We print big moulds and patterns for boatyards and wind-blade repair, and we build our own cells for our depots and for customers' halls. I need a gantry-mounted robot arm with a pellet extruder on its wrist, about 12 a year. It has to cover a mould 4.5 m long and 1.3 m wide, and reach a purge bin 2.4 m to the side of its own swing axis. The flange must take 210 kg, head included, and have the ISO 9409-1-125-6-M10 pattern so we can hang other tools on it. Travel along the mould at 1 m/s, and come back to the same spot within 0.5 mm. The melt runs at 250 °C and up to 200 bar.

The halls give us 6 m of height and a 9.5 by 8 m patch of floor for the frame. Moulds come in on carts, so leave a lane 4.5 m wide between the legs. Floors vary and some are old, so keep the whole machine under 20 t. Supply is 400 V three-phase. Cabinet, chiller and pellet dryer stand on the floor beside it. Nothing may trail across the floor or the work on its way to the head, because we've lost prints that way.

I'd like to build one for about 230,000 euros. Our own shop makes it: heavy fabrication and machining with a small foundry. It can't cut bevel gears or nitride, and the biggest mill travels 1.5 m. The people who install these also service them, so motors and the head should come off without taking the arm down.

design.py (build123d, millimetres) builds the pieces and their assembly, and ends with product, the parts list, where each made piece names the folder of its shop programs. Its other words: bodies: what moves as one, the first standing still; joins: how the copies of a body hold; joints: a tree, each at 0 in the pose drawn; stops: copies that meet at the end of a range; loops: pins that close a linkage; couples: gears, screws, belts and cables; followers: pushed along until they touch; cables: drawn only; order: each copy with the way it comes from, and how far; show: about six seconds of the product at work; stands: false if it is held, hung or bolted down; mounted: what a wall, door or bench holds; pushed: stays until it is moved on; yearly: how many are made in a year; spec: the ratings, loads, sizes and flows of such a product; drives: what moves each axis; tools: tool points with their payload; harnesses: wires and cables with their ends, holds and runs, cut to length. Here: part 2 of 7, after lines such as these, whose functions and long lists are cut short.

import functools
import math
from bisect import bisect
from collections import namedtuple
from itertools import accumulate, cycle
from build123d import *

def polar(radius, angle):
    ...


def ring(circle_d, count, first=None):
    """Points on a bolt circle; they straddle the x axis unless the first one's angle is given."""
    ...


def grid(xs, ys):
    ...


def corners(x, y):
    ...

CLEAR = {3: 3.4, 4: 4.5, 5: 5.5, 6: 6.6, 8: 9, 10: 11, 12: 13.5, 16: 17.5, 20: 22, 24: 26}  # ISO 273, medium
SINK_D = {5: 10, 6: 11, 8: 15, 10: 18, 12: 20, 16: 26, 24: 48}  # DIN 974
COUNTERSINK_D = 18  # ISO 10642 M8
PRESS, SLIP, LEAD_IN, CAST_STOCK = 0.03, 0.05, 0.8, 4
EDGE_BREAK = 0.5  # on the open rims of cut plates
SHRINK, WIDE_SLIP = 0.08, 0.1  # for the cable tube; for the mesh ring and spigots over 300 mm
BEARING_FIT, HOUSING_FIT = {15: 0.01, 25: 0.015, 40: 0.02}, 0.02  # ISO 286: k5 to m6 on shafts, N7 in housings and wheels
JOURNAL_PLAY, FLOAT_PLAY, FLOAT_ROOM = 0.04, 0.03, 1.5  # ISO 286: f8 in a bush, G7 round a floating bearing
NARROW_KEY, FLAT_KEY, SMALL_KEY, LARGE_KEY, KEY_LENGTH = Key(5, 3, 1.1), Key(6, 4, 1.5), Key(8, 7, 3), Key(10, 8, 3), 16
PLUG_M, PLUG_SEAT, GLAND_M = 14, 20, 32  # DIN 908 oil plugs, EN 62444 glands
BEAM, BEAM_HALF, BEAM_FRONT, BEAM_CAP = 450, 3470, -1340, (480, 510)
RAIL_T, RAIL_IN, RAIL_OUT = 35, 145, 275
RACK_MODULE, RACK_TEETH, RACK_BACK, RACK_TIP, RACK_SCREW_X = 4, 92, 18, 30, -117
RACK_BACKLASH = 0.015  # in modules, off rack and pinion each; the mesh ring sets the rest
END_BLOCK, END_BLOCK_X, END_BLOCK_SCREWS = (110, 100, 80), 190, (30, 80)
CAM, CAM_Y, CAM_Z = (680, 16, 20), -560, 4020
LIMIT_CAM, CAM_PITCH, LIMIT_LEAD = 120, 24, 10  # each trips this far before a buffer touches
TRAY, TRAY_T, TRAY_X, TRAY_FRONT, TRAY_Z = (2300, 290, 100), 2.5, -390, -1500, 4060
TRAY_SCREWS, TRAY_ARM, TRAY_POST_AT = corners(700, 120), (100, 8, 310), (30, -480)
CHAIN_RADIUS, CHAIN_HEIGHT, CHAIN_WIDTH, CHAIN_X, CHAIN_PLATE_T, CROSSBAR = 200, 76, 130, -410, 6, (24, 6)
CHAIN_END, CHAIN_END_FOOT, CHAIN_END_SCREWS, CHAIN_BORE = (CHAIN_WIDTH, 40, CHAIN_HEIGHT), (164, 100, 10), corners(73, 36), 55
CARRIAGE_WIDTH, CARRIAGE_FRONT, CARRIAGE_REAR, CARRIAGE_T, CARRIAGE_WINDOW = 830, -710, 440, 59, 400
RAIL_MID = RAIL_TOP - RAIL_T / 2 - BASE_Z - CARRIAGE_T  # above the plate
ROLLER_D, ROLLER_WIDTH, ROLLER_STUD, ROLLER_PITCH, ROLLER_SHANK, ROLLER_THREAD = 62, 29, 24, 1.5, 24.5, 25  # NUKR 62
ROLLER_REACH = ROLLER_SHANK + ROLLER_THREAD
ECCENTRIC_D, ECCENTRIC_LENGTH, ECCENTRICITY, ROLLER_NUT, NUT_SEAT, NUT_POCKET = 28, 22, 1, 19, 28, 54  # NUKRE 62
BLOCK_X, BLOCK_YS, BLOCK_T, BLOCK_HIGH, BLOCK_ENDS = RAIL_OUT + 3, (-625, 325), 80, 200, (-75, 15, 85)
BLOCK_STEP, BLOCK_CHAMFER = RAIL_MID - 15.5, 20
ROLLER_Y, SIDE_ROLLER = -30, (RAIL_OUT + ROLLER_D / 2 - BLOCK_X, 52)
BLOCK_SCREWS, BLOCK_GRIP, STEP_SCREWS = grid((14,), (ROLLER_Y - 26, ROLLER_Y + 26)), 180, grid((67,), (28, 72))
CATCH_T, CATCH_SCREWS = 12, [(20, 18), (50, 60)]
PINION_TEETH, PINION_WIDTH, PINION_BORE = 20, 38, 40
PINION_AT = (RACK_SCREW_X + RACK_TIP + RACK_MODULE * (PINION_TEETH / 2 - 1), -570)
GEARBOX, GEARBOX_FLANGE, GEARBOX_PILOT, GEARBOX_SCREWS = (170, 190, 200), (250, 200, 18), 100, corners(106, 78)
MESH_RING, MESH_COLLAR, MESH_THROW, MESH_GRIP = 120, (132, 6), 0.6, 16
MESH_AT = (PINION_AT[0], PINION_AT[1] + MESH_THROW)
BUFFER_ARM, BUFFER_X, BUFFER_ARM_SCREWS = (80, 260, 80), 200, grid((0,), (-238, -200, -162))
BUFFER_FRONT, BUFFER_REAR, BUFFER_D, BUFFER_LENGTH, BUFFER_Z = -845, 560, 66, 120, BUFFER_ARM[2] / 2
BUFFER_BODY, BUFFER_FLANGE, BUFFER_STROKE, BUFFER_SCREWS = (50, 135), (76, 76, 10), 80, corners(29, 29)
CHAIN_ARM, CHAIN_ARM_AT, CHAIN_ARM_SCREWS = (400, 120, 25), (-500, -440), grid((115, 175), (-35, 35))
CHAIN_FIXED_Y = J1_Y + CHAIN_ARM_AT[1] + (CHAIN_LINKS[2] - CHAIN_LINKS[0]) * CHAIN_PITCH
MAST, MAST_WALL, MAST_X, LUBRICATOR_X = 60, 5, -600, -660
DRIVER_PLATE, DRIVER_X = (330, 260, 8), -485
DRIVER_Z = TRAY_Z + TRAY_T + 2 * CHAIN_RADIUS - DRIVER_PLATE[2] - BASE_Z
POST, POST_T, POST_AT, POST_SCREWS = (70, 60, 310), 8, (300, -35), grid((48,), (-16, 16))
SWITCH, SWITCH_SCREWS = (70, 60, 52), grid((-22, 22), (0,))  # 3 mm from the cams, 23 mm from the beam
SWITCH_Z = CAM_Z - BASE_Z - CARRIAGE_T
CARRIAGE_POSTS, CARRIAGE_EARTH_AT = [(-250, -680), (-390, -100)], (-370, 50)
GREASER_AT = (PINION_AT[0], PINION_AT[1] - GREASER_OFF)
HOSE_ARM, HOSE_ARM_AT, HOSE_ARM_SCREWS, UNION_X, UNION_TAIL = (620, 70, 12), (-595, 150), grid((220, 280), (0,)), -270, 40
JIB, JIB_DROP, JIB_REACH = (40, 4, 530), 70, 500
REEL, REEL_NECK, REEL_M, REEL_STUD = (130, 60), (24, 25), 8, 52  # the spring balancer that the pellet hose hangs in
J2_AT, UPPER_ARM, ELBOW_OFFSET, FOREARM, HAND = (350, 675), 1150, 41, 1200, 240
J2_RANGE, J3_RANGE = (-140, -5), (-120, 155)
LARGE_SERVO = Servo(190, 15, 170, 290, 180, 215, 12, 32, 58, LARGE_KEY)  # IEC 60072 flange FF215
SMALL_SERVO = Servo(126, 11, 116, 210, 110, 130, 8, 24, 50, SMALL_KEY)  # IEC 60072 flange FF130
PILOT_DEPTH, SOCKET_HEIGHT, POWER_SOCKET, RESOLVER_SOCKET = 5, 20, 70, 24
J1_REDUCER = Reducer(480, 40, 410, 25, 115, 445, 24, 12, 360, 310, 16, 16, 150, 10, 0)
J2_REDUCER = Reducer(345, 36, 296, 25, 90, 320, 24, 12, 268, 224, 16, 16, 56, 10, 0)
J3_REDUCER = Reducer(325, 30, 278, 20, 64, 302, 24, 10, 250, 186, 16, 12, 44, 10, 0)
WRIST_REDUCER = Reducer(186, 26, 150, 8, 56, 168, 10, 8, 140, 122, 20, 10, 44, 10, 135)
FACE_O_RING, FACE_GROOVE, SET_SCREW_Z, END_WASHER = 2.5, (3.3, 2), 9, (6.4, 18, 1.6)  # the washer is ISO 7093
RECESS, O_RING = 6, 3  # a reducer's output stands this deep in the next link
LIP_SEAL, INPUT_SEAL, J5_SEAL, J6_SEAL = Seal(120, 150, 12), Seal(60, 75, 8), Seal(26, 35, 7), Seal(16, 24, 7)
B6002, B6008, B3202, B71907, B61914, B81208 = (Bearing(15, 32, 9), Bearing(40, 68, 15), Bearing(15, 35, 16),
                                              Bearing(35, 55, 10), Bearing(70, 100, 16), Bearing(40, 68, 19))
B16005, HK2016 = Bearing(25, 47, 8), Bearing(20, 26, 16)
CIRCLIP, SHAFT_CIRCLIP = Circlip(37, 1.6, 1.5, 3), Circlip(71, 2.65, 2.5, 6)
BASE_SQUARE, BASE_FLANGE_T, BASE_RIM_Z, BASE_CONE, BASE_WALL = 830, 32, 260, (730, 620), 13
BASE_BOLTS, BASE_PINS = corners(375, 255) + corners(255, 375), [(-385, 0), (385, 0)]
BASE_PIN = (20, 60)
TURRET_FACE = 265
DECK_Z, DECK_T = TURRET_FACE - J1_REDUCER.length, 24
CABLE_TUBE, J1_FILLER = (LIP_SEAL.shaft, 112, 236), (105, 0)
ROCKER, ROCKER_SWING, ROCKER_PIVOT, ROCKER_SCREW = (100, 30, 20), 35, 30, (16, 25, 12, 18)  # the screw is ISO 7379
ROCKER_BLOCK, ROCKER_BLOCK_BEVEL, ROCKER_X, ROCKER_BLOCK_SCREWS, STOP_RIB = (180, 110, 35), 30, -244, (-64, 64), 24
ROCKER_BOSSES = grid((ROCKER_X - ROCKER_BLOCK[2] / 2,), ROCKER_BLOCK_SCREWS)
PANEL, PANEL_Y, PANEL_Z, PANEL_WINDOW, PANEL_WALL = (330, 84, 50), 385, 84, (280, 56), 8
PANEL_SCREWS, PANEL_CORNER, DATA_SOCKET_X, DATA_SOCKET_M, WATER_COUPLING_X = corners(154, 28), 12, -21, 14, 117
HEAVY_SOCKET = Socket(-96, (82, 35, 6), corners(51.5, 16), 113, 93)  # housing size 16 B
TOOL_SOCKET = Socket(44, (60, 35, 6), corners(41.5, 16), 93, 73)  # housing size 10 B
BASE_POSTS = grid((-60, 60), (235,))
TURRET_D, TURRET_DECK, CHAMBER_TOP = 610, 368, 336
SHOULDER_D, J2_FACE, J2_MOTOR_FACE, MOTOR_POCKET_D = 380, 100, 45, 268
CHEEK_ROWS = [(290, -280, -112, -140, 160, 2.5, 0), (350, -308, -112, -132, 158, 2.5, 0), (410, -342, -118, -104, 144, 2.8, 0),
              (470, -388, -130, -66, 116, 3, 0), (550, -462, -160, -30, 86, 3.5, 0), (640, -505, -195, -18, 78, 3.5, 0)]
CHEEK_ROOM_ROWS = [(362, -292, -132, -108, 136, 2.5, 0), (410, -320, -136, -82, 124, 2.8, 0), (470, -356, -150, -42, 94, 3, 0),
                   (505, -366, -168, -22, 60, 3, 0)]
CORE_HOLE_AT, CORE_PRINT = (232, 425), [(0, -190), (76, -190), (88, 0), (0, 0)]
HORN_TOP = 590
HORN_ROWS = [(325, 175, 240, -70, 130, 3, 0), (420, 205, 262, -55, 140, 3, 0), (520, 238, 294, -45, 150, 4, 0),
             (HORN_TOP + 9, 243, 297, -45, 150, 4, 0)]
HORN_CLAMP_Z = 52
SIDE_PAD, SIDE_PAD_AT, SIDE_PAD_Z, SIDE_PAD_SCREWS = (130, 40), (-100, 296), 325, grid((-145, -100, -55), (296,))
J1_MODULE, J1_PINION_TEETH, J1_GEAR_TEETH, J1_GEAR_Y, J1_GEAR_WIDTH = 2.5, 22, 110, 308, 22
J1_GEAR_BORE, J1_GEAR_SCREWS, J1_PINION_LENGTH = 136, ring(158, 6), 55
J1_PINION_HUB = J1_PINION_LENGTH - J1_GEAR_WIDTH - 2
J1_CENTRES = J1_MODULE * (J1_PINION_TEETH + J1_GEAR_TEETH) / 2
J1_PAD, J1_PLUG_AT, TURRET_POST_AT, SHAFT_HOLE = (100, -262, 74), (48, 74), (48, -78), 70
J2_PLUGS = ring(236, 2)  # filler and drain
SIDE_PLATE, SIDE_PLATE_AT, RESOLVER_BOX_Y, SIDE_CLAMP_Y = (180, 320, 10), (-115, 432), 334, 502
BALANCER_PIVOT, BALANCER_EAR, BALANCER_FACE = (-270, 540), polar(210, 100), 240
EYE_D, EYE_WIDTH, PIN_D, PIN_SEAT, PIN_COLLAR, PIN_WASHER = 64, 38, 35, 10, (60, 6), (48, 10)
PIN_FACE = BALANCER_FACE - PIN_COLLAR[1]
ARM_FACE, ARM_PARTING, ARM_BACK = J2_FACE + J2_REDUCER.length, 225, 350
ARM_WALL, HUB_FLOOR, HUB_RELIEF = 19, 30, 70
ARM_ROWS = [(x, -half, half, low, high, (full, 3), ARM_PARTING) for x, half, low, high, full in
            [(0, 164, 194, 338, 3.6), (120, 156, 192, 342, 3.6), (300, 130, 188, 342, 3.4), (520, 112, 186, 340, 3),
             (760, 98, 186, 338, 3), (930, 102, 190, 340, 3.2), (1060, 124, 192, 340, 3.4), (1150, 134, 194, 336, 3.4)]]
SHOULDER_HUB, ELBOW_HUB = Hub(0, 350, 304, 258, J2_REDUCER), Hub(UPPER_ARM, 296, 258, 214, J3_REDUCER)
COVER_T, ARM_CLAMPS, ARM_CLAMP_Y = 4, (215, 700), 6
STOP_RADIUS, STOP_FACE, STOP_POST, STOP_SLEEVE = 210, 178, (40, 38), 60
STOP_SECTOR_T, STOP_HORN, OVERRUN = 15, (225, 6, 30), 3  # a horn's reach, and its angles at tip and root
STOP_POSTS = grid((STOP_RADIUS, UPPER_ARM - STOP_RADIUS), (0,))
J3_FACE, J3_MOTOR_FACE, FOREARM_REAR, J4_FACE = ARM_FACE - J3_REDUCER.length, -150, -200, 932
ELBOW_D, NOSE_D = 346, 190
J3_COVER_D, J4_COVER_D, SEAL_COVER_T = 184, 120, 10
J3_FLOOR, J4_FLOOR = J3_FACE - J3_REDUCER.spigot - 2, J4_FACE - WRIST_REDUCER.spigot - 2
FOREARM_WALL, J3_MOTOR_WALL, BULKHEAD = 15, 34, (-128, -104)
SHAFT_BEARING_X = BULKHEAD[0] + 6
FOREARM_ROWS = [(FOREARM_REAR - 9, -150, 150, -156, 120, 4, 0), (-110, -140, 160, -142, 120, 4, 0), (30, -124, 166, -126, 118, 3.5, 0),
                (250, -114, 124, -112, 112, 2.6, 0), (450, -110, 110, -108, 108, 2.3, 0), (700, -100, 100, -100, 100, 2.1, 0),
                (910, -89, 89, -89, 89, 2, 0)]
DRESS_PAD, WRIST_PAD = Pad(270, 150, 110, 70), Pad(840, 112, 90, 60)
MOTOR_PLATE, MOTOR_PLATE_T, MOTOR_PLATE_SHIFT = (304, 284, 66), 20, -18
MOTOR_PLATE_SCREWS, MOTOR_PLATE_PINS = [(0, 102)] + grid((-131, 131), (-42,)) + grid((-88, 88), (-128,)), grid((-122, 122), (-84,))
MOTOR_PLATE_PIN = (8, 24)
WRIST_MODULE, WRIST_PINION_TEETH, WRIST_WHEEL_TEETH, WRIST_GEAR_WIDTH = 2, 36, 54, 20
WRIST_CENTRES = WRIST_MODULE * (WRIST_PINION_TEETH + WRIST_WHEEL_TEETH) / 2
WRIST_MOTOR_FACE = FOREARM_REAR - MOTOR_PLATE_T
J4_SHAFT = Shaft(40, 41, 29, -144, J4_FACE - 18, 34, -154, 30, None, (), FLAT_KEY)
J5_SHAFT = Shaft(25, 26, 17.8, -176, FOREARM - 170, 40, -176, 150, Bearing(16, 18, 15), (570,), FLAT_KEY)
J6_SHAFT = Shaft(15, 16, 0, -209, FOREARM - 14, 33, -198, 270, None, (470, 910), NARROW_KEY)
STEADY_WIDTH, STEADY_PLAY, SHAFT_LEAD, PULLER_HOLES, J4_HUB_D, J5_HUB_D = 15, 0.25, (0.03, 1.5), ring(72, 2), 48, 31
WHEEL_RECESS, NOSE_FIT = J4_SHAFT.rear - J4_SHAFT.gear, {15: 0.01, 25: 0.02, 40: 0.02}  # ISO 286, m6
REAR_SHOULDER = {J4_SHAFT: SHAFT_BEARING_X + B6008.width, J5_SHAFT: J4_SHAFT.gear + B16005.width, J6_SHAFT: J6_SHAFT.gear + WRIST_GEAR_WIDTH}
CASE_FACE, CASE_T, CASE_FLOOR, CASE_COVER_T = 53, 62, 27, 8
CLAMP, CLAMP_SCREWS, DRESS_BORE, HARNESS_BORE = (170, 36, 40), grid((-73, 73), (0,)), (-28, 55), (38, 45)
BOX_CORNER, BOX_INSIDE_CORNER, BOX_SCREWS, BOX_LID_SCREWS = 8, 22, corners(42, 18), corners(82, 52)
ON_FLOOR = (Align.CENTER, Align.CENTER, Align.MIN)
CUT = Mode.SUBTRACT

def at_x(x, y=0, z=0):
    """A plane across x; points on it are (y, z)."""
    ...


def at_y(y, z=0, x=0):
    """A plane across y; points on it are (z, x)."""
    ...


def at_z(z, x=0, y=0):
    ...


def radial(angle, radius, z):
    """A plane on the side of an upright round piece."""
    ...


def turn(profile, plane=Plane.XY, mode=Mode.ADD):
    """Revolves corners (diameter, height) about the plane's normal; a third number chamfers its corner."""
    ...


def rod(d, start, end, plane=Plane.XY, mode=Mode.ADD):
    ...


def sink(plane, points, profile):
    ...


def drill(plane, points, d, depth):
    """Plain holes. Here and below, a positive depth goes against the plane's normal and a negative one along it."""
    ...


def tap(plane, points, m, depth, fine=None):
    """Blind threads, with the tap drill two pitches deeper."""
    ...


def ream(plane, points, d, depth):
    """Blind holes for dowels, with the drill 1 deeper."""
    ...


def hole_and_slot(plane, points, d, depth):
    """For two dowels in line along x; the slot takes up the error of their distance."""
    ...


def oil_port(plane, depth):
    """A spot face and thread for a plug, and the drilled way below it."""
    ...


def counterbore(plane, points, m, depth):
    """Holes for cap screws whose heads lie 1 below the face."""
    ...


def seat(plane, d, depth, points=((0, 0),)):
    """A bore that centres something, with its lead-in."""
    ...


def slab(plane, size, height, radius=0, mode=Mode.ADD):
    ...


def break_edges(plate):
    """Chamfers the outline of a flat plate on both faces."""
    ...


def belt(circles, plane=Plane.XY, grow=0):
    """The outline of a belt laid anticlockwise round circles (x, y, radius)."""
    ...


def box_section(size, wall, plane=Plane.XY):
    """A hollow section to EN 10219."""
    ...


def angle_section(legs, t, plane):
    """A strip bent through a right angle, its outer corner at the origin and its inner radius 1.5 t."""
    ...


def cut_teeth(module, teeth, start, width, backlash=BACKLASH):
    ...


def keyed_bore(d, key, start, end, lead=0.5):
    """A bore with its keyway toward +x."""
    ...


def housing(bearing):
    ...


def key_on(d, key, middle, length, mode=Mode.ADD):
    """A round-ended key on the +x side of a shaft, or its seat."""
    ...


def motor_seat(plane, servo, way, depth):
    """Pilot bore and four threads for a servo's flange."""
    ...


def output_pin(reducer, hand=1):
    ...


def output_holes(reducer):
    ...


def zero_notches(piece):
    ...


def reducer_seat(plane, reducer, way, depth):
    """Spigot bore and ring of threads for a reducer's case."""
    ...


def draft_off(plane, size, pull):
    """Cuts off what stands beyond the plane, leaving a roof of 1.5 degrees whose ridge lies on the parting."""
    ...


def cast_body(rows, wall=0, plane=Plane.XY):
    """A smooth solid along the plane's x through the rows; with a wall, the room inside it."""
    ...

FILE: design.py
def make_end_block():
    with BuildPart() as block:
        Box(*END_BLOCK, align=(Align.MIN, Align.CENTER, Align.MIN))
        counterbore(at_z(END_BLOCK[2]), grid(END_BLOCK_SCREWS, (0,)), 16, END_BLOCK[2])
    return block.part


def make_switch_cam():
    with BuildPart() as cam:
        Box(*CAM, align=ON_FLOOR)
    return cam.part


def make_limit_cam():
    with BuildPart() as cam:
        Box(LIMIT_CAM, *CAM[1:], align=ON_FLOOR)
    return cam.part


def make_tray_arm():
    side, wall, length = TRAY_ARM
    with BuildPart() as arm:
        extrude(box_section((side, side), wall), length)
        middle = -TRAY_X - BEAM / 2
        drill(at_y(side / 2), [(middle + off, 0) for _, off in TRAY_SCREWS[:2]], 6, wall)
    return arm.part


CHAIN_END_AT = (CHAIN_FIXED_Y - TRAY_FRONT - 1.5 * TRAY[0], TRAY_X - CHAIN_X)
CHAIN_END_HOLES = [(CHAIN_END_AT[0] + y, CHAIN_END_AT[1] + x) for x, y in CHAIN_END_SCREWS]


def make_chain_tray():
    """Three lie end to end; the middle one carries the fixed end of the energy chain."""
    length, width, height = TRAY
    with BuildPart() as tray:
        extrude(angle_section((width / 2, height), TRAY_T, at_x(0, -width / 2)), length / 2, both=True)
        mirror(about=Plane.XZ)
        chamfer(tray.edges().filter_by(Axis.X).group_by(Axis.Z)[-1], EDGE_BREAK)
        drill(at_z(TRAY_T), TRAY_SCREWS + CHAIN_END_HOLES, CLEAR[6], TRAY_T)
        drill(at_z(TRAY_T, *CHAIN_END_AT), [(TRAY_POST_AT[1], -TRAY_POST_AT[0])], CLEAR[8], TRAY_T)
    return tray.part


# ================================================================ Carriage
BLOCK_PLACES = [Pos(side * BLOCK_X, y) * Rot(0, 0, 90 - 90 * side) for y in BLOCK_YS for side in (1, -1)]
BUFFER_PLACES = [Pos(-BUFFER_X, BUFFER_FRONT) * Rot(0, 0, 180), Pos(BUFFER_X, BUFFER_REAR)]


def spread(places, points):
    """Where the points of each place lie on the plate that carries them all."""
    return [tuple((place * Pos(*point)).position)[:2] for place in places for point in points]


def make_carriage_plate():
    top, under = at_z(CARRIAGE_T), at_z(0)
    with BuildPart() as plate:
        with BuildSketch():
            with Locations((0, (CARRIAGE_FRONT + CARRIAGE_REAR) / 2)):
                RectangleRounded(CARRIAGE_WIDTH, CARRIAGE_REAR - CARRIAGE_FRONT, 40)
            Circle(CARRIAGE_WINDOW / 2, mode=CUT)
        extrude(amount=CARRIAGE_T)
        break_edges(plate)
        drill(top, BASE_BOLTS, 24, CARRIAGE_T)
        drill(top, [(y, x) for x, y in BASE_PINS], BASE_PIN[0], CARRIAGE_T)
        tap(top, spread(BLOCK_PLACES, BLOCK_SCREWS + STEP_SCREWS), 12, 26)
        drill(under, [MESH_AT], MESH_COLLAR[0] + 1, -MESH_COLLAR[1])
        seat(at_z(MESH_COLLAR[1]), MESH_RING, -CARRIAGE_T, [MESH_AT])
        tap(under, spread([Pos(*PINION_AT)], GEARBOX_SCREWS), 16, -26)
        tap(under, CARRIAGE_POSTS[:1], 8, -14)
        tap(top, spread(BUFFER_PLACES, BUFFER_ARM_SCREWS), 16, 30)
        tap(top, spread([Pos(*CHAIN_ARM_AT)], CHAIN_ARM_SCREWS) + spread([Pos(*HOSE_ARM_AT)], HOSE_ARM_SCREWS), 12, 24)
        tap(top, spread([Pos(*POST_AT)], POST_SCREWS) + [CARRIAGE_POSTS[1], CARRIAGE_EARTH_AT, GREASER_AT], 8, 16)
    return plate.part


def make_mesh_ring():
    """Turned with a hook spanner, its eccentric bore sets the pinion into the rack; the gearbox's flange then clamps its collar."""
    (collar, t), d, top = MESH_COLLAR, MESH_RING - WIDE_SLIP, CARRIAGE_T + MESH_GRIP
    with BuildPart() as ring_:
        turn([(0, 0), (collar, 0, 0.5), (collar, t), (d, t), (d, top, LEAD_IN), (0, top)])
        seat(at_z(0), GEARBOX_PILOT, -top, [(0, -MESH_THROW)])
        for angle in range(45, 360, 90):
            drill(radial(angle, MESH_RING / 2, top - MESH_GRIP / 2), [(0, 0)], 8, 15)
    return ring_.part


LOAD_ROLLER, COUNTER_ROLLER = [(ROLLER_Y, RAIL_MID + side * (RAIL_T + ROLLER_D) / 2) for side in (1, -1)]
ECCENTRIC_AT = (ROLLER_Y + ECCENTRICITY, COUNTER_ROLLER[1])


def make_roller_block():
    """Two rollers on its inner face take the rail between them; a third, on the step, runs on the rail's edge.
    The lower one is set by its eccentric. Nuts and screws are reached from outside and above, with the arm in place."""
    front, step, rear = BLOCK_ENDS
    with BuildPart() as block:
        with BuildSketch(at_x(0)) as outline:
            Polygon((front, 0), (rear, 0), (rear, BLOCK_STEP), (step, BLOCK_STEP), (step, BLOCK_HIGH), (front, BLOCK_HIGH), align=None)
            chamfer(outline.vertices().group_by(Axis.Y)[-1], BLOCK_CHAMFER)
        extrude(amount=BLOCK_T)
        seat(at_x(0), ROLLER_STUD, -BLOCK_T, [LOAD_ROLLER])
        seat(at_x(0), ECCENTRIC_D, -BLOCK_T, [ECCENTRIC_AT])
        drill(at_x(BLOCK_T), [LOAD_ROLLER, COUNTER_ROLLER], NUT_POCKET, BLOCK_T - NUT_SEAT)
        tap(at_z(BLOCK_STEP), [SIDE_ROLLER], ROLLER_STUD, ROLLER_REACH + 3, ROLLER_PITCH)
        drill(at_z(0), BLOCK_SCREWS + STEP_SCREWS, CLEAR[12], -BLOCK_HIGH)
        drill(at_z(BLOCK_HIGH), BLOCK_SCREWS, SINK_D[12], BLOCK_HIGH - BLOCK_GRIP)
        tap(at_y(rear), [(z, x) for x, z in CATCH_SCREWS], 10, 16)
    return block.part


def make_catch_plate():
    """Hooks over the rail with 2 mm to spare: it scrapes the rail, and holds the carriage if a roller breaks."""
    hook = 34
    with BuildPart() as plate:
        with BuildSketch():
            with Locations((-hook, 4)):
                RectangleRounded(BLOCK_T + hook, RAIL_MID + 66, 8, align=Align.MIN)
            with Locations((-1 - hook, RAIL_MID)):
                RectangleRounded(2 * hook, RAIL_T + 4, 2, mode=CUT)
            with Locations(*CATCH_SCREWS):
                Circle(CLEAR[10] / 2, mode=CUT)
        extrude(amount=CATCH_T)
    return plate.part


def make_track_pinion():
    with BuildPart() as pinion:
        cut_teeth(RACK_MODULE, PINION_TEETH, 0, PINION_WIDTH, RACK_BACKLASH)
        keyed_bore(PINION_BORE, LARGE_KEY, 0, PINION_WIDTH)
    return pinion.part


def make_buffer_arm():
    with BuildPart() as arm:
        Box(*BUFFER_ARM, align=(Align.CENTER, Align.MAX, Align.MIN))
        counterbore(at_z(BUFFER_ARM[2]), BUFFER_ARM_SCREWS, 16, BUFFER_ARM[2])
        drill(at_y(0, BUFFER_Z), [(0, 0)], BUFFER_BODY[0], BUFFER_BODY[1] + 3)
        tap(at_y(0, BUFFER_Z), BUFFER_SCREWS, 8, 18)
    return arm.part


def make_chain_arm():
    with BuildPart() as arm:
        slab(Plane.XY, CHAIN_ARM, CHAIN_ARM[2], 20)
        drill(at_z(CHAIN_ARM[2]), CHAIN_ARM_SCREWS + [(MAST_X - CHAIN_ARM_AT[0], 0)], CLEAR[12], CHAIN_ARM[2])
        drill(at_z(CHAIN_ARM[2]), [(LUBRICATOR_X - CHAIN_ARM_AT[0], 0)], 12, CHAIN_ARM[2])
    return arm.part


MAST_LENGTH = DRIVER_Z - CARRIAGE_T - CHAIN_ARM[2]


def make_chain_mast():
    with BuildPart() as mast:
        extrude(box_section((MAST, MAST), MAST_WALL), MAST_LENGTH)
    return mast.part


def make_driver_plate():
    with BuildPart() as plate:
        slab(Plane.XY, DRIVER_PLATE, DRIVER_PLATE[2], 15)
        drill(at_z(DRIVER_PLATE[2], CHAIN_X - DRIVER_X), CHAIN_END_SCREWS, CLEAR[6], DRIVER_PLATE[2])
    return plate.part


def make_hose_arm():
    """Holds the union of the pellet hose outside the turret's swing."""
    t = HOSE_ARM[2]
    with BuildPart() as arm:
        slab(Plane.XY, HOSE_ARM, t, 20)
        drill(at_z(t), HOSE_ARM_SCREWS, CLEAR[12], t)
        drill(at_z(t), [(UNION_X, 0)], GLAND_M, t)
    return arm.part


def make_hose_jib():
    """Stands out from the chain mast, with the spring balancer under its tip."""
    side, wall, length = JIB
    with BuildPart() as jib:
        extrude(box_section((side, side), wall), length)
        drill(at_y(side / 2), [(JIB_REACH, 0)], CLEAR[REEL_M], side)
    return jib.part


def make_switch_post():
    foot, width, height = POST
    with BuildPart() as post:
        extrude(angle_section((foot, height), POST_T, Plane.XZ), width / 2, both=True)
        drill(at_z(POST_T), POST_SCREWS, CLEAR[8], POST_T)
        drill(at_x(POST_T), [(y, SWITCH_Z + z) for z, y in SWITCH_SCREWS], CLEAR[6], POST_T)
    return post.part


# ================================================================ Base
def base_d(z):
    """Outside diameter of the base's cone at a height."""
    return BASE_CONE[0] + (BASE_CONE[1] - BASE_CONE[0]) * z / BASE_RIM_Z


@functools.cache
def base_outside():
    """Here and below, the outside of a casting has its machining stock on, and its room is what the core leaves free."""
    deck, wall = DECK_Z + RECESS, 2 * BASE_WALL
    with BuildPart() as base:
        with BuildSketch(at_z(-CAST_STOCK)) as outline:
            Rectangle(BASE_SQUARE, BASE_SQUARE)
            chamfer(outline.vertices(), 120)
            fillet(outline.vertices(), 50)
        extrude(amount=BASE_FLANGE_T + CAST_STOCK + 2, taper=3)
        turn([(0, 0), (base_d(0), 0), (BASE_CONE[1], BASE_RIM_Z, 3), (BASE_CONE[1] - wall, BASE_RIM_Z, 3),
              (BASE_CONE[1] - wall - 8, DECK_Z - 6, 6), (J1_REDUCER.out + 44, DECK_Z - 6), (J1_REDUCER.out + 32, deck + CAST_STOCK),
              (0, deck + CAST_STOCK)])
        for angle in range(45, 360, 90):
            with BuildSketch(Plane.XZ.rotated((0, 0, angle))) as rib:
                Polygon((300, 20), (462, 20), (462, 42), (300, 215), align=None)
            with BuildSketch(Plane.YZ.rotated((0, 0, angle))) as thickness:
                Polygon((-14, 0), (14, 0), (7, 230), (-7, 230), align=None)
            add(extrude(rib.sketch, 20, both=True, mode=Mode.PRIVATE) & extrude(thickness.sketch, 470, mode=Mode.PRIVATE))
        for at in ROCKER_BOSSES:
            turn([(0, -8), (38, -8), (36, CAST_STOCK), (0, CAST_STOCK)], at_z(DECK_Z, *at))
        with BuildSketch(at_z(20, 0, PANEL_Y - 53)) as tunnel:
            RectangleRounded(PANEL[0] + 12, 120, 12)
        extrude(tunnel.sketch, PANEL_Z + PANEL[1] / 2 - 18, taper=1.5)
    return base.part


@functools.cache
def base_room():
    under = DECK_Z - DECK_T - 2
    with BuildPart() as room:
        turn([(0, -40), (base_d(-40) - 2 * BASE_WALL, -40), (base_d(under) - 2 * BASE_WALL, under, 8), (0, under)])
        slab(at_y(250, PANEL_Z), PANEL_WINDOW[::-1], 200, 16)
    return room.part


def make_base():
    with BuildPart() as base:
        add(base_outside())
        add(base_room(), mode=CUT)
        slab(at_z(0), (BASE_SQUARE + 10,) * 2, -10, mode=CUT)
        drill(at_z(BASE_FLANGE_T), BASE_BOLTS, CLEAR[24], BASE_FLANGE_T)
        drill(at_z(BASE_FLANGE_T), BASE_BOLTS, SINK_D[24], -5)
        hole_and_slot(at_z(0), BASE_PINS, BASE_PIN[0], -BASE_FLANGE_T - 4)
        # Seat of the J1 reducer's output, and of the seal round the cable tube
        rod(J1_REDUCER.out + 50, DECK_Z + RECESS, DECK_Z + 20, mode=CUT)
        seat(at_z(DECK_Z + RECESS), J1_REDUCER.out, RECESS)
        seat(at_z(DECK_Z), LIP_SEAL.outside, LIP_SEAL.width)
        rod(CABLE_TUBE[0] + 8, DECK_Z - DECK_T - 4, DECK_Z, mode=CUT)
        drill(at_z(DECK_Z), output_holes(J1_REDUCER), CLEAR[16], DECK_T)
        drill(at_z(DECK_Z - DECK_T), output_holes(J1_REDUCER) + BASE_POSTS + [J1_FILLER], SINK_D[16], 4)
        drill(at_z(DECK_Z), BASE_POSTS, 8, DECK_T)
        drill(at_z(DECK_Z), [J1_FILLER], PLUG_M, DECK_T)
        drill(at_z(DECK_Z), [output_pin(J1_REDUCER)], J1_REDUCER.pin, DECK_T + 3)
        # Feet of the rocker block, which is screwed on from inside
        drill(at_z(DECK_Z), ROCKER_BOSSES, 40, -CAST_STOCK)
        drill(at_z(DECK_Z), ROCKER_BOSSES, CLEAR[16], DECK_T)
        drill(at_z(DECK_Z - DECK_T), ROCKER_BOSSES, SINK_D[16], 4)
        zero_notches("Base")
        # Face for the connector box
        slab(at_z(PANEL_Z - PANEL[1] / 2 - 2, 0, PANEL_Y + 10), (PANEL[0] + 40, 20), 100, mode=CUT)
        tap(at_y(PANEL_Y, PANEL_Z), [(z, x) for x, z in PANEL_SCREWS], 6, 12)
    return base.part


def rocker_sweep():
    """The room in which the rocker swings, about its pivot."""
    length, width, _ = ROCKER
    return belt([(*at, width / 2 + 0.1) for at in ((0, 0), polar(length, 90 - ROCKER_SWING), polar(length, 90 + ROCKER_SWING))])


def make_rocker_block():
    """Its face at z = 0 looks toward J1, and its bevelled ends clear the base's wall. The flanks back the rocker where the rib presses."""
    (length, height, t), (d, shoulder, m, _) = ROCKER_BLOCK, ROCKER_SCREW
    foot = at_y(-ROCKER_PIVOT, -t / 2)
    with BuildPart() as block:
        with BuildSketch(foot):
            Trapezoid(length + t * math.tan(math.radians(ROCKER_BLOCK_BEVEL)), t, 90 - ROCKER_BLOCK_BEVEL, rotation=90)
        extrude(amount=height)
        extrude(rocker_sweep(), ROCKER[2], dir=(0, 0, -1), mode=CUT)
        drill(at_z(0), [(0, 0)], d, shoulder - 0.5)
        drill(at_z(0), [(0, 0)], m, t)
        tap(foot, grid((0,), ROCKER_BLOCK_SCREWS), 16, -30)
    return block.part


def make_stop_rocker():
    """The trailing stop of J1: the turret's rib lays it over either way, and so is stopped 186 degrees from the middle."""
    length, width, t = ROCKER
    with BuildPart() as rocker:
        with BuildSketch():
            SlotCenterPoint((0, length / 2), (0, 0), width)
            Circle(ROCKER_SCREW[0] / 2, mode=CUT)
        extrude(amount=t)
    return rocker.part


def make_connector_box():
    with BuildPart() as box:
        slab(Plane.XY, PANEL, PANEL[2], BOX_CORNER)
        slab(Plane.XY, PANEL_WINDOW, PANEL[2] - PANEL_WALL, PANEL_CORNER, CUT)
        for socket in (HEAVY_SOCKET, TOOL_SOCKET):
            slab(at_z(PANEL[2], socket.x), socket.cutout, -PANEL_WALL, socket.cutout[2], CUT)
            tap(at_z(PANEL[2], socket.x), socket.screws, 4, PANEL_WALL + 2)
        drill(at_z(PANEL[2]), [(DATA_SOCKET_X, 0)], DATA_SOCKET_M, PANEL_WALL)
        drill(at_z(PANEL[2]), [(WATER_COUPLING_X, 0)], GLAND_M, PANEL_WALL)
        drill(at_z(PANEL[2]), PANEL_SCREWS, CLEAR[6], PANEL[2])
    return box.part


# ================================================================ Turret
UPRIGHT = Plane((0, 0, 0), (0, 1, 0), (0, 0, 1))

@functools.cache
def turret_outside():
    half, far, near = J1_PAD
    shoulder, pivot = at_z(0, *J2_AT), at_z(0, *BALANCER_PIVOT)
    with BuildPart() as turret:
        with BuildSketch() as dome:
            Polygon((0, TURRET_FACE - CAST_STOCK), (TURRET_D / 2, TURRET_FACE - CAST_STOCK), (TURRET_D / 2, 346), (0, 364), align=None)
            fillet(dome.vertices().sort_by_distance((TURRET_D / 2, 346))[0], 24)
        revolve(axis=Axis.Y)
        with BuildSketch(at_y(330)) as pad:
            Polygon((far, 4 - half), (0, -half - 3), (near, 1 - half), (near, half - 1), (0, half + 3), (far, half - 4), align=None)
            fillet([v for v in pad.vertices() if abs(v.X) > 1], 12)
        with BuildSketch(at_x(0)) as roof:
            Polygon((330, -280), (TURRET_DECK + 3, -280), (TURRET_DECK + 9, 0), (TURRET_DECK + 3, 280), (330, 280), align=None)
        add(extrude(pad.sketch, 60, mode=Mode.PRIVATE) & extrude(roof.sketch, 120, both=True, mode=Mode.PRIVATE))
        add(cast_body(HORN_ROWS, plane=UPRIGHT))
        draft_off(at_y(HORN_TOP + 7, 0, BALANCER_PIVOT[0]), 340, (0, 0, 1))
        turn([(0, -20), (76, -20, 8), (82, 0), (70, BALANCER_FACE + CAST_STOCK), (0, BALANCER_FACE + CAST_STOCK)], pivot)
        add(cast_body(CHEEK_ROWS, plane=UPRIGHT))
        turn([(0, -40), (SHOULDER_D - 44, -40), (SHOULDER_D - 12, -28), (SHOULDER_D, 0), (SHOULDER_D - 8, J2_FACE - 16),
              (SHOULDER_D - 28, J2_FACE + CAST_STOCK), (0, J2_FACE + CAST_STOCK)], shoulder)
        floor = J2_MOTOR_FACE - CAST_STOCK
        turn([(0, -120), (MOTOR_POCKET_D + 50, -120), (MOTOR_POCKET_D + 20, floor, 6), (0, floor)], shoulder, CUT)
        recess = J2_FACE - J2_REDUCER.spigot + 2
        turn([(0, recess), (J2_REDUCER.body - 12, recess, 3), (J2_REDUCER.body - 8, J2_FACE + 10), (0, J2_FACE + 10)], shoulder, CUT)
        with BuildSketch(at_z(220, *SIDE_PAD_AT)) as side_pad:
            RectangleRounded(SIDE_PAD[0] + 6, SIDE_PAD[1] + 6, 12)
        extrude(side_pad.sketch, SIDE_PAD_Z + CAST_STOCK - 220, taper=1.5)
    return turret.part


@functools.cache
def turret_room():
    """The gear chamber of J1, and the groove in the rim, with a rib across it for the stop."""
    chamber, low = J1_REDUCER.body - 2 * CAST_STOCK, TURRET_FACE - 20
    with BuildPart() as room:
        turn([(0, low - 10), (TURRET_D - 28, low - 10), (TURRET_D - 34, 328, 12), (J1_REDUCER.flange - 4, 332, 6), (J1_REDUCER.flange + 4, low),
              (chamber, low), (chamber, CHAMBER_TOP, 3), (0, CHAMBER_TOP)], at_y(0))
        slab(at_y(TURRET_FACE - CAST_STOCK, 0, (TURRET_D + J1_REDUCER.flange) / 4), (STOP_RIB, 80), 80, mode=CUT)
    return room.part


@functools.cache
def cheek_room():
    with BuildPart() as room:
        add(cast_body(CHEEK_ROOM_ROWS, plane=UPRIGHT))
        turn(CORE_PRINT, at_z(0, *CORE_HOLE_AT))
    return room.part


def make_turret():
    half, far, near = J1_PAD
    deck, horn = at_y(TURRET_DECK), at_y(HORN_TOP, HORN_CLAMP_Z, BALANCER_PIVOT[0])
    with BuildPart() as turret:
        add(turret_outside())
        add([turret_room(), cheek_room()], mode=CUT)
        # J1: reducer below, motor and cable tube above
        rod(TURRET_D + 20, TURRET_FACE - 10, TURRET_FACE, at_y(0), CUT)
        reducer_seat(at_y(TURRET_FACE), J1_REDUCER, -1, 23)
        slab(at_y(TURRET_DECK, (far + near) / 2), (near - far + 4, 2 * half + 10), 15, mode=CUT)
        motor_seat(at_y(TURRET_DECK, -J1_CENTRES), LARGE_SERVO, 1, 18)
        drill(deck, [(-J1_CENTRES, 0)], SHAFT_HOLE - 6, TURRET_DECK - CHAMBER_TOP + 1)
        seat(deck, CABLE_TUBE[0], 40)
        drill(deck, [J1_PLUG_AT], PLUG_M, 40)
        tap(deck, [TURRET_POST_AT], 8, 14)
        # J2: reducer on one side of the cheek, motor on the other
        rod(SHOULDER_D, J2_FACE, J2_FACE + 40, at_z(0, *J2_AT), CUT)
        reducer_seat(at_z(J2_FACE, *J2_AT), J2_REDUCER, 1, 22)
        drill(at_z(J2_MOTOR_FACE), [J2_AT], MOTOR_POCKET_D, 10)
        motor_seat(at_z(J2_MOTOR_FACE, *J2_AT), LARGE_SERVO, -1, 18)
        drill(at_z(J2_FACE), [J2_AT], SHAFT_HOLE, 60)
        drill(at_z(J2_FACE, *J2_AT), J2_PLUGS, PLUG_M, 60)
        zero_notches("Turret")
        # Balancer pivot, conduit clamp and side plate
        drill(at_z(PIN_FACE), [BALANCER_PIVOT], 90, -16)
        seat(at_z(PIN_FACE), PIN_D, PIN_SEAT, [BALANCER_PIVOT])
        tap(at_z(PIN_FACE - PIN_SEAT), [BALANCER_PIVOT], 16, 29)
        slab(horn, (240, 90), 20, mode=CUT)
        tap(horn, CLAMP_SCREWS, 8, 14)
        slab(at_z(SIDE_PAD_Z, *SIDE_PAD_AT), (150, 60), 10, mode=CUT)
        tap(at_z(SIDE_PAD_Z), SIDE_PAD_SCREWS, 8, 18)
    return turret.part


def make_cable_tube():
    outside, bore, length = CABLE_TUBE
    with BuildPart() as tube:
        turn([(bore, 0, 1.5), (outside + SHRINK, 0, 1), (outside + SHRINK, length, 1), (bore, length, 1.5)])
    return tube.part


def make_centre_gear():
    with BuildPart() as gear:
        cut_teeth(J1_MODULE, J1_GEAR_TEETH, 0, J1_GEAR_WIDTH)
        seat(at_z(0), J1_GEAR_BORE, -J1_GEAR_WIDTH)
        counterbore(at_z(J1_GEAR_WIDTH), J1_GEAR_SCREWS, 8, J1_GEAR_WIDTH)
    return gear.part


def make_j1_pinion():
    hub = J1_PINION_HUB
    with BuildPart() as pinion:
        turn([(0, 0), (48, 0, 1), (48, hub), (0, hub)])
        cut_teeth(J1_MODULE, J1_PINION_TEETH, hub, J1_PINION_LENGTH - hub)
        keyed_bore(LARGE_SERVO.shaft, LARGE_KEY, 0, J1_PINION_LENGTH)
        drill(radial(90, 25, SET_SCREW_Z), [(0, 0)], 6, 20)
    return pinion.part


def make_side_plate():
    """Carries the resolver box and a conduit clamp beside the balancer."""
    x, y = SIDE_PLATE_AT
    top = at_z(SIDE_PLATE[2], -x, -y)
    with BuildPart() as plate:
        slab(Plane.XY, SIDE_PLATE, SIDE_PLATE[2], 20)
        drill(top, SIDE_PAD_SCREWS, CLEAR[8], SIDE_PLATE[2])
        sink(top, SIDE_PAD_SCREWS, [(0, 0), (COUNTERSINK_D, 0), (0, -COUNTERSINK_D / 2)])
        drill(top, spread([Pos(x, RESOLVER_BOX_Y)], BOX_SCREWS), 6, SIDE_PLATE[2])
        drill(top, [(x, SIDE_CLAMP_Y + off) for off, _ in CLAMP_SCREWS], 8, SIDE_PLATE[2])
    return plate.part


def make_balancer_pin():
    """Its screw draws the collar on to the casting, so that the balancer's 29 kN can't rock it."""
    (collar, t), d, top = PIN_COLLAR, PIN_D - SLIP, EYE_WIDTH + 1
    with BuildPart() as pin:
        turn([(CLEAR[16], 1 - t - PIN_SEAT), (d, 1 - t - PIN_SEAT, 1), (d, -t), (collar, -t), (collar, 0, 1), (d, 0), (d, top, 0.5), (CLEAR[16], top)])
    return pin.part


def make_balancer_washer():
    d, t = PIN_WASHER
    with BuildPart() as washer:
        turn([(CLEAR[16], 0), (d, 0, 0.5), (d, t, 1.5), (CLEAR[16], t)])
    return washer.part


# ================================================================ Upper arm
EAR_T, EAR_FACE_D = 42, 68


@functools.cache
def upper_arm_outside():
    low, high = ARM_FACE - RECESS - CAST_STOCK, ARM_BACK + CAST_STOCK
    with BuildPart() as arm:
        add(cast_body(ARM_ROWS))
        for hub in (SHOULDER_HUB, ELBOW_HUB):
            with BuildSketch(Plane((hub.x, 0, 0), (0, -1, 0), (-1, 0, 0))):
                with BuildLine():
                    side = Polyline((hub.cover / 2 + 1, high), (0, high), (0, low), (hub.d / 2 - 14, low), (hub.d / 2 - 2, low + 16),
                                    (hub.d / 2, ARM_PARTING))
                    TangentArc(side @ 1, side @ 0, tangent=(-0.03, 1))
                make_face()
            revolve(axis=Axis((hub.x, 0, 0), (0, 0, 1)))
            turn([(0, low), (HUB_RELIEF + 6, low), (HUB_RELIEF, ARM_FACE + 3), (0, ARM_FACE + 3)], at_z(0, hub.x), CUT)
        ear = [(*BALANCER_EAR, 40), (*polar(90, 100), 72)]
        loft([belt(ear, at_z(BALANCER_FACE - EAR_T), -2), belt(ear, at_z(ARM_PARTING)), belt(ear, at_z(BALANCER_FACE - 4), -1)], ruled=True)
        turn([(0, ARM_PARTING), (EAR_FACE_D, ARM_PARTING), (62, BALANCER_FACE + 3), (0, BALANCER_FACE + 3)], at_z(0, *BALANCER_EAR))
        for at in STOP_POSTS:
            turn([(0, -CAST_STOCK), (64, -CAST_STOCK), (72, 20), (0, 20)], at_z(STOP_FACE, *at))
        for x in ARM_CLAMPS:
            with BuildSketch(at_z(ARM_BACK - 100, x, ARM_CLAMP_Y)):
                SlotOverall(CLAMP[0] + 8, CLAMP[1] + 6, rotation=90)
            extrude(amount=100 + CAST_STOCK, taper=1.5)
    return arm.part


def hub_axis(hub):
    return Plane((hub.x, 0, 0), (1 if hub.x else -1, 0, 0), (0, 0, 1))


def hub_print(hub):
    """The core stands out through the opening of each hub."""
    return [(hub.opening, ARM_BACK - 22), (hub.opening - 4, ARM_BACK + 50), (0, ARM_BACK + 50)]


@functools.cache
def upper_arm_room():
    floor = ARM_FACE + HUB_FLOOR + 2
    with BuildPart() as room:
        add(cast_body(ARM_ROWS, ARM_WALL))
        for hub in (SHOULDER_HUB, ELBOW_HUB):
            rod(hub.d - 20, ARM_FACE, floor + 3, hub_axis(hub), CUT)
            turn([(0, floor), (hub.d - 40, floor, 6), (hub.d - 52, ARM_BACK - 60), *hub_print(hub)], hub_axis(hub))
    return room.part


def cover_screws(hub):
    return ring((hub.cover + hub.opening) / 2, 6)


def make_upper_arm():
    with BuildPart() as arm:
        add(upper_arm_outside())
        add(upper_arm_room(), mode=CUT)
        slab(at_z(ARM_BACK, UPPER_ARM / 2), (UPPER_ARM + 400, 400), 10, mode=CUT)
        for hub in (SHOULDER_HUB, ELBOW_HUB):
            screw, floor = hub.reducer.out_screw, at_z(ARM_FACE + HUB_FLOOR, hub.x)
            drill(at_z(ARM_FACE - RECESS), [(hub.x, 0)], hub.d, 10)
            seat(at_z(ARM_FACE - RECESS, hub.x), hub.reducer.out, -RECESS)
            drill(floor, output_holes(hub.reducer), CLEAR[screw], HUB_FLOOR)
            drill(floor, output_holes(hub.reducer) + [(0, 0)], SINK_D[screw], -3)
            drill(floor, [(0, 0)], PLUG_M, HUB_FLOOR)
            ream(at_z(ARM_FACE, hub.x), [output_pin(hub.reducer)], hub.reducer.pin, -14)
            tap(at_z(ARM_BACK, hub.x), cover_screws(hub), 6, 11)
        tap(at_z(ARM_BACK), [(x, ARM_CLAMP_Y + off) for x in ARM_CLAMPS for off, _ in CLAMP_SCREWS], 8, 13)
        drill(at_z(PIN_FACE), [BALANCER_EAR], EAR_FACE_D, -12)
        seat(at_z(PIN_FACE), PIN_D, PIN_SEAT, [BALANCER_EAR])
        drill(at_z(BALANCER_FACE), [BALANCER_EAR], 16, EAR_T)
        drill(at_z(STOP_FACE), STOP_POSTS, 70, CAST_STOCK)
        seat(at_z(STOP_FACE), PIN_D, -PIN_SEAT, STOP_POSTS)
        drill(at_z(STOP_FACE), STOP_POSTS, 16, -40)
        zero_notches("Upper arm")
    return arm.part


def make_stop_post():
    """Carries a buffer sleeve on the inner side of the upper arm."""
    (collar, t), (d, length), spigot = PIN_COLLAR, STOP_POST, PIN_D - SLIP
    top = t + length
    with BuildPart() as post:
        turn([(CLEAR[16], 1 - PIN_SEAT), (spigot, 1 - PIN_SEAT, 1), (spigot, 0), (collar, 0), (collar, t, 1), (d, t), (d, top, 1),
              (SINK_D[16], top), (SINK_D[16], top - 16), (CLEAR[16], top - 16)])
    return post.part


def stop_faces(first, last):
    """The angles of the two horns, for a post that travels from the first angle to the last."""
    clear = OVERRUN + math.degrees(math.asin(STOP_SLEEVE / 2 / STOP_RADIUS))
    return last + clear, first + 360 - clear


STOP_FACES = {J2_REDUCER: stop_faces(-J2_RANGE[1], -J2_RANGE[0]), J3_REDUCER: stop_faces(180 + J3_RANGE[0], 180 + J3_RANGE[1])}


def sector_screws(reducer):
    """The angles of those screws of a reducer's case that also hold its stop sector."""
    step, (first, last) = 360 / reducer.case_count, STOP_FACES.get(reducer, (0, 0))
    return [(k + 0.5) * step for k in range(math.floor(first / step), math.ceil(last / step))]


def stop_sector(reducer):
    """Lies on the reducer's flange; the post meets one of its horns a little beyond each end of the range."""
    (reach, tip, root), screws, half = STOP_HORN, sector_screws(reducer), 180 / reducer.case_count
    with BuildPart() as sector:
        with BuildSketch():
            Circle(reducer.flange / 2)
            for face, side in zip(STOP_FACES[reducer], (1, -1)):
                horn = [(0, 0), polar(reach, face), polar(reach, face + side * tip), polar(reducer.flange / 2 - 1, face + side * root)]
                Polygon(*horn[::side], align=None)
            Polygon((0, 0), polar(2 * reach, screws[0] - half), *[polar(2 * reach, angle + half) for angle in screws], align=None, mode=Mode.INTERSECT)
            Circle(reducer.body / 2 + 0.5, mode=CUT)
        extrude(amount=STOP_SECTOR_T)
        drill(at_z(0), [polar(reducer.case_circle / 2, angle) for angle in screws], CLEAR[reducer.case_screw], -STOP_SECTOR_T)
    return sector.part


def make_j2_stop_sector():
    return stop_sector(J2_REDUCER)


def make_j3_stop_sector():
    return stop_sector(J3_REDUCER)


def hub_cover_outline(hub):
    with BuildSketch() as outline:
        Circle(hub.cover / 2)
        with Locations(*cover_screws(hub)):
            Circle(CLEAR[6] / 2, mode=CUT)
    return outline.sketch


def make_shoulder_cover():
    with BuildPart() as cover:
        extrude(hub_cover_outline(SHOULDER_HUB), COVER_T)
    return cover.part


def make_elbow_cover():
    with BuildPart() as cover:
        extrude(hub_cover_outline(ELBOW_HUB), COVER_T)
    return cover.part


# ================================================================ Forearm
ELBOW = Plane((0, ELBOW_OFFSET, 0), (0, 1, 0), (0, 0, 1))
# Filler and drain of J3 and of J4, each with the depth of its way
FOREARM_PORTS = [port for side in (1, -1) for port in ((Plane((0, ELBOW_OFFSET + side * (ELBOW_D / 2 - 7), J3_FLOOR - 2), (1, 0, 0), (0, side, 0)), 51),
                                                       (Plane((J4_FLOOR - 4, side * (NOSE_D / 2 - 2), 0), (1, 0, 0), (0, side, 0)), 26))]


def pad_screws(pad):
    return spread([Pos(0, pad.x)], corners(pad.width / 2 - 14, pad.length / 2 - 16))


@functools.cache
def forearm_outside():
    with BuildPart() as arm:
        add(cast_body(FOREARM_ROWS))
        draft_off(Plane((FOREARM_REAR - 6, 0, 0), z_dir=(-1, 0, 0)), 340, (0, 0, 1))
        turn([(0, J3_MOTOR_FACE - CAST_STOCK), (256, J3_MOTOR_FACE - CAST_STOCK), (284, -120), (ELBOW_D - 12, -60), (ELBOW_D, 0),
              (ELBOW_D - 8, J3_FACE - 14), (ELBOW_D - 22, J3_FACE + CAST_STOCK), (0, J3_FACE + CAST_STOCK)], ELBOW)
        turn([(0, J4_FACE - 64), (NOSE_D - 24, J4_FACE - 64), (NOSE_D, J4_FACE - 34), (NOSE_D, J4_FACE + 8), (0, J4_FACE + 8)], at_x(0))
        draft_off(at_x(J4_FACE + 6), 220, (0, 0, 1))
        for pad in (DRESS_PAD, WRIST_PAD):
            with BuildSketch(at_y(pad.top - 50, 0, pad.x)) as outline:
                w, l = pad.width / 2, pad.length / 2
                Polygon((-w, -l), (0, -l - 2), (w, -l), (w, l), (0, l + 2), (-w, l), align=None)
                fillet([v for v in outline.vertices() if abs(v.X) > 1], 8)
            extrude(amount=56)
            draft_off(at_y(pad.top + CAST_STOCK, 0, pad.x), pad.length + 10, (0, 0, 1))
    return arm.part


def forearm_prints():
    """The core stands out through the nose and the elbow."""
    turn([(0, J4_FACE - 40), (112, J4_FACE - 40), (112, J4_FACE + 66), (0, J4_FACE + 70)], at_x(0))
    turn([(0, 40), (176, 40), (168, J3_FACE + 50), (0, J3_FACE + 50)], ELBOW)


@functools.cache
def forearm_room():
    """The gear chamber behind the bulkhead, and the long hollow in front of it."""
    with BuildPart() as room:
        add(cast_body(FOREARM_ROWS, FOREARM_WALL))
        drum = turn([(0, -120), (220, -120), (ELBOW_D - 54, -55), (ELBOW_D - 44, 0), (ELBOW_D - 52, J3_FACE - 48), (ELBOW_D - 84, J3_FACE - 32),
                     (0, J3_FACE - 32)], ELBOW.rotated((0, 0, 180)), Mode.PRIVATE)
        add(drum.split(at_y(ELBOW_OFFSET)))
        rod(420, BULKHEAD[0] - 3, BULKHEAD[1], at_x(0), CUT)
        rod(220, J4_FACE - 34, J4_FACE, at_x(0), CUT)
        rod(ELBOW_D - 14, J3_FACE - 36, J3_FACE, ELBOW, CUT)
        rod(250, J3_MOTOR_FACE, J3_MOTOR_FACE + J3_MOTOR_WALL, ELBOW, CUT)
        drill(at_x(BULKHEAD[0]), MOTOR_PLATE_SCREWS + MOTOR_PLATE_PINS, 34, 100)
        rod(50, BULKHEAD[0] - 10, BULKHEAD[1] + 10, at_x(0))
        forearm_prints()
    return room.part


def make_forearm():
    elbow = [(0, ELBOW_OFFSET)]
    with BuildPart() as arm:
        add(forearm_outside())
        add(forearm_room(), mode=CUT)
        # J3: reducer on one side, motor on the other
        drill(at_z(J3_FACE), elbow, ELBOW_D, -10)
        reducer_seat(at_z(J3_FACE, *elbow[0]), J3_REDUCER, 1, 22)
        seat(at_z(J3_FLOOR), J3_COVER_D, SEAL_COVER_T, elbow)
        slab(at_z(J3_MOTOR_FACE), (440, 400), -10, mode=CUT)
        motor_seat(at_z(J3_MOTOR_FACE, *elbow[0]), LARGE_SERVO, -1, 23)
        drill(at_z(J3_MOTOR_FACE), elbow, SHAFT_HOLE, -J3_MOTOR_WALL - 12)
        # Rear face, and the bearing of the outer shaft in the bulkhead, between a shoulder and a circlip
        rod(420, FOREARM_REAR - 15, FOREARM_REAR, at_x(0), CUT)
        tap(at_x(FOREARM_REAR), MOTOR_PLATE_SCREWS, 10, -22)
        ream(at_x(FOREARM_REAR), MOTOR_PLATE_PINS, MOTOR_PLATE_PIN[0], -15)
        rod(B6008.outside + 16, BULKHEAD[0] - 5, BULKHEAD[0], at_x(0), CUT)
        seat(at_x(BULKHEAD[0]), housing(B6008), BULKHEAD[0] - SHAFT_BEARING_X - B6008.width)
        drill(at_x(SHAFT_BEARING_X - SHAFT_CIRCLIP.t), [(0, 0)], SHAFT_CIRCLIP.groove, -SHAFT_CIRCLIP.width)
        rod(B6008.outside - 8, BULKHEAD[0], BULKHEAD[1] + 1, at_x(0), CUT)
        # Nose for the J4 reducer, and pads for the conduit
        rod(NOSE_D + 10, J4_FACE, J4_FACE + 15, at_x(0), CUT)
        reducer_seat(at_x(J4_FACE), WRIST_REDUCER, 1, 17)
        seat(at_x(J4_FLOOR), J4_COVER_D, SEAL_COVER_T)
        for port in FOREARM_PORTS:
            oil_port(*port)
        zero_notches("Forearm")
        for pad in (DRESS_PAD, WRIST_PAD):
            slab(at_y(pad.top, 0, pad.x), (pad.width + 10, pad.length + 10), 10, mode=CUT)
            tap(at_y(pad.top), pad_screws(pad), 8, 15)
    return arm.part


def seal_cover(d):
    """Pressed into a core hole of the forearm, it closes the oil room behind a reducer and carries the seal of its input."""
    with BuildPart() as cover:
        turn([(INPUT_SEAL.shaft + 4, 0), (d + SHRINK, 0, LEAD_IN), (d + SHRINK, SEAL_COVER_T), (INPUT_SEAL.shaft + 4, SEAL_COVER_T)])
        seat(at_z(SEAL_COVER_T), INPUT_SEAL.outside, INPUT_SEAL.width)
    return cover.part


def make_j3_seal_cover():
    return seal_cover(J3_COVER_D)


def make_j4_seal_cover():
    return seal_cover(J4_COVER_D)


def make_motor_plate():
    """Closes the gear chamber; the three wrist motors stand on its face at z = 0. The inner shaft's rear bearing floats in it."""
    with BuildPart() as plate:
        slab(at_z(0, 0, MOTOR_PLATE_SHIFT), MOTOR_PLATE, MOTOR_PLATE_T, MOTOR_PLATE[2])
        for shaft in (J4_SHAFT, J5_SHAFT, J6_SHAFT):
            motor = at_z(0, *polar(WRIST_CENTRES, shaft.motor))
            seat(motor, SMALL_SERVO.pilot, -PILOT_DEPTH)
            rod(PINION_WAY, 0, MOTOR_PLATE_T, motor, CUT)
            drill(motor, ring(SMALL_SERVO.circle, 4), SMALL_SERVO.screw, -MOTOR_PLATE_T)
        counterbore(at_z(0), MOTOR_PLATE_SCREWS, 10, -MOTOR_PLATE_T)
        hole_and_slot(at_z(0), MOTOR_PLATE_PINS, MOTOR_PLATE_PIN[0], -MOTOR_PLATE_T)
        drill(at_z(0), [MOTOR_PLATE_PLUG], PLUG_M, -MOTOR_PLATE_T)
        seat(at_z(MOTOR_PLATE_T), B6002.outside + FLOAT_PLAY, B6002.width + FLOAT_ROOM)
    return plate.part


MOTOR_PLATE_PLUG, PINION_WAY = (92, -60), 84


def shaft_steps(shaft):
    """Diameter, start and end of each step, from the rear."""
    end, nose, pilot, lead = shaft.d + BEARING_FIT[shaft.d], shaft.d + NOSE_FIT[shaft.d], shaft.d - SHAFT_LEAD[0], SHAFT_LEAD[1]
    sizes, xs = zip((pilot, shaft.rear + lead), (end, REAR_SHOULDER[shaft]), (shaft.body - JOURNAL_PLAY, shaft.front - shaft.nose),
                    (nose, shaft.front - lead), (pilot, shaft.front))
    return [(d, start - shaft.rear, stop - shaft.rear) for d, start, stop in zip(sizes, (shaft.rear, *xs), xs)]


def wrist_shaft(shaft):
    """A ground rod or tube, with a pilot, a keyseat and a shoulder at each end. Its bush lies beyond the shoulder, where no grip closes it."""
    with BuildPart() as tube:
        turn([(shaft.bore, 0), *[(size, z) for size, *ends in shaft_steps(shaft) for z in ends], (shaft.bore, shaft.front - shaft.rear)])
        if shaft.bush:
            rod(*bush_seat(shaft), mode=CUT)
        for x in shaft_keys(shaft):
            key_on(shaft.d, shaft.key, x - shaft.rear, KEY_LENGTH, CUT)
    return tube.part


def bush_seat(shaft):
    return shaft.bush.outside, 0, REAR_SHOULDER[shaft] - shaft.rear + shaft.bush.width


def shaft_keys(shaft):
    return max(shaft.gear, shaft.rear) + WRIST_GEAR_WIDTH / 2, shaft.front - 13


def steady_ring(shaft, tube):
    """It slides along its shaft to a mark, and is set there with retaining compound."""
    d = tube.bore - STEADY_PLAY
    with BuildPart() as ring_:
        turn([(shaft.body, 0), (d, 0, 0.4), (d, STEADY_WIDTH, 0.4), (shaft.body, STEADY_WIDTH)])
    return ring_.part


def make_j5_steady_ring():
    return steady_ring(J5_SHAFT, J4_SHAFT)


def make_j6_steady_ring():
    return steady_ring(J6_SHAFT, J5_SHAFT)


def make_j4_shaft():
    return wrist_shaft(J4_SHAFT)


def make_j5_shaft():
    return wrist_shaft(J5_SHAFT)


def make_j6_shaft():
    return wrist_shaft(J6_SHAFT)


def wrist_wheel(shaft, hub=0, hub_d=0, recess=0):
    with BuildPart() as wheel:
        cut_teeth(WRIST_MODULE, WRIST_WHEEL_TEETH, 0, WRIST_GEAR_WIDTH)
        if hub:
            rod(hub_d, WRIST_GEAR_WIDTH, WRIST_GEAR_WIDTH + hub)
        if recess:
            seat(at_z(0), B16005.outside + FLOAT_PLAY, -recess)
        keyed_bore(shaft.d - HOUSING_FIT, shaft.key, recess, WRIST_GEAR_WIDTH + hub, 0.2)
        drill(at_z(0), PULLER_HOLES, 8, -WRIST_GEAR_WIDTH)
    return wheel.part


def make_j4_wheel():
    """Its hub holds the bearing's inner ring against the shaft's shoulder. The middle shaft's bearing floats in its rear face."""
    return wrist_wheel(J4_SHAFT, SHAFT_BEARING_X - J4_SHAFT.gear - WRIST_GEAR_WIDTH, J4_HUB_D, WHEEL_RECESS)


def make_j5_wheel():
    return wrist_wheel(J5_SHAFT, J4_SHAFT.gear - J5_SHAFT.gear - WRIST_GEAR_WIDTH, J5_HUB_D)


def make_j6_wheel():
    return wrist_wheel(J6_SHAFT)


def pinion_hub(shaft):
    return shaft.gear - WRIST_MOTOR_FACE - PILOT_DEPTH


def wrist_pinion(shaft):
    """Its hub reaches from the motor to the plane of its wheel."""
    hub = pinion_hub(shaft)
    with BuildPart() as pinion:
        turn([(0, 0), (42, 0, 1), (42, hub), (0, hub)])
        cut_teeth(WRIST_MODULE, WRIST_PINION_TEETH, hub, WRIST_GEAR_WIDTH)
        keyed_bore(SMALL_SERVO.shaft, SMALL_KEY, 0, hub + WRIST_GEAR_WIDTH)
        drill(radial(90, 25, SET_SCREW_Z), [(0, 0)], 6, 20)
    return pinion.part


def make_j4_pinion():
    return wrist_pinion(J4_SHAFT)


def make_j5_pinion():
    return wrist_pinion(J5_SHAFT)


def make_j6_pinion():
    return wrist_pinion(J6_SHAFT)


# ================================================================ Wrist
TRUNNION_TOP, TRUNNION_NOSE, TRUNNION_SHOULDER = CASE_FACE + B61914.width, CASE_FACE + CASE_FLOOR - 1, 78
SLEEVE_SEAT = 84
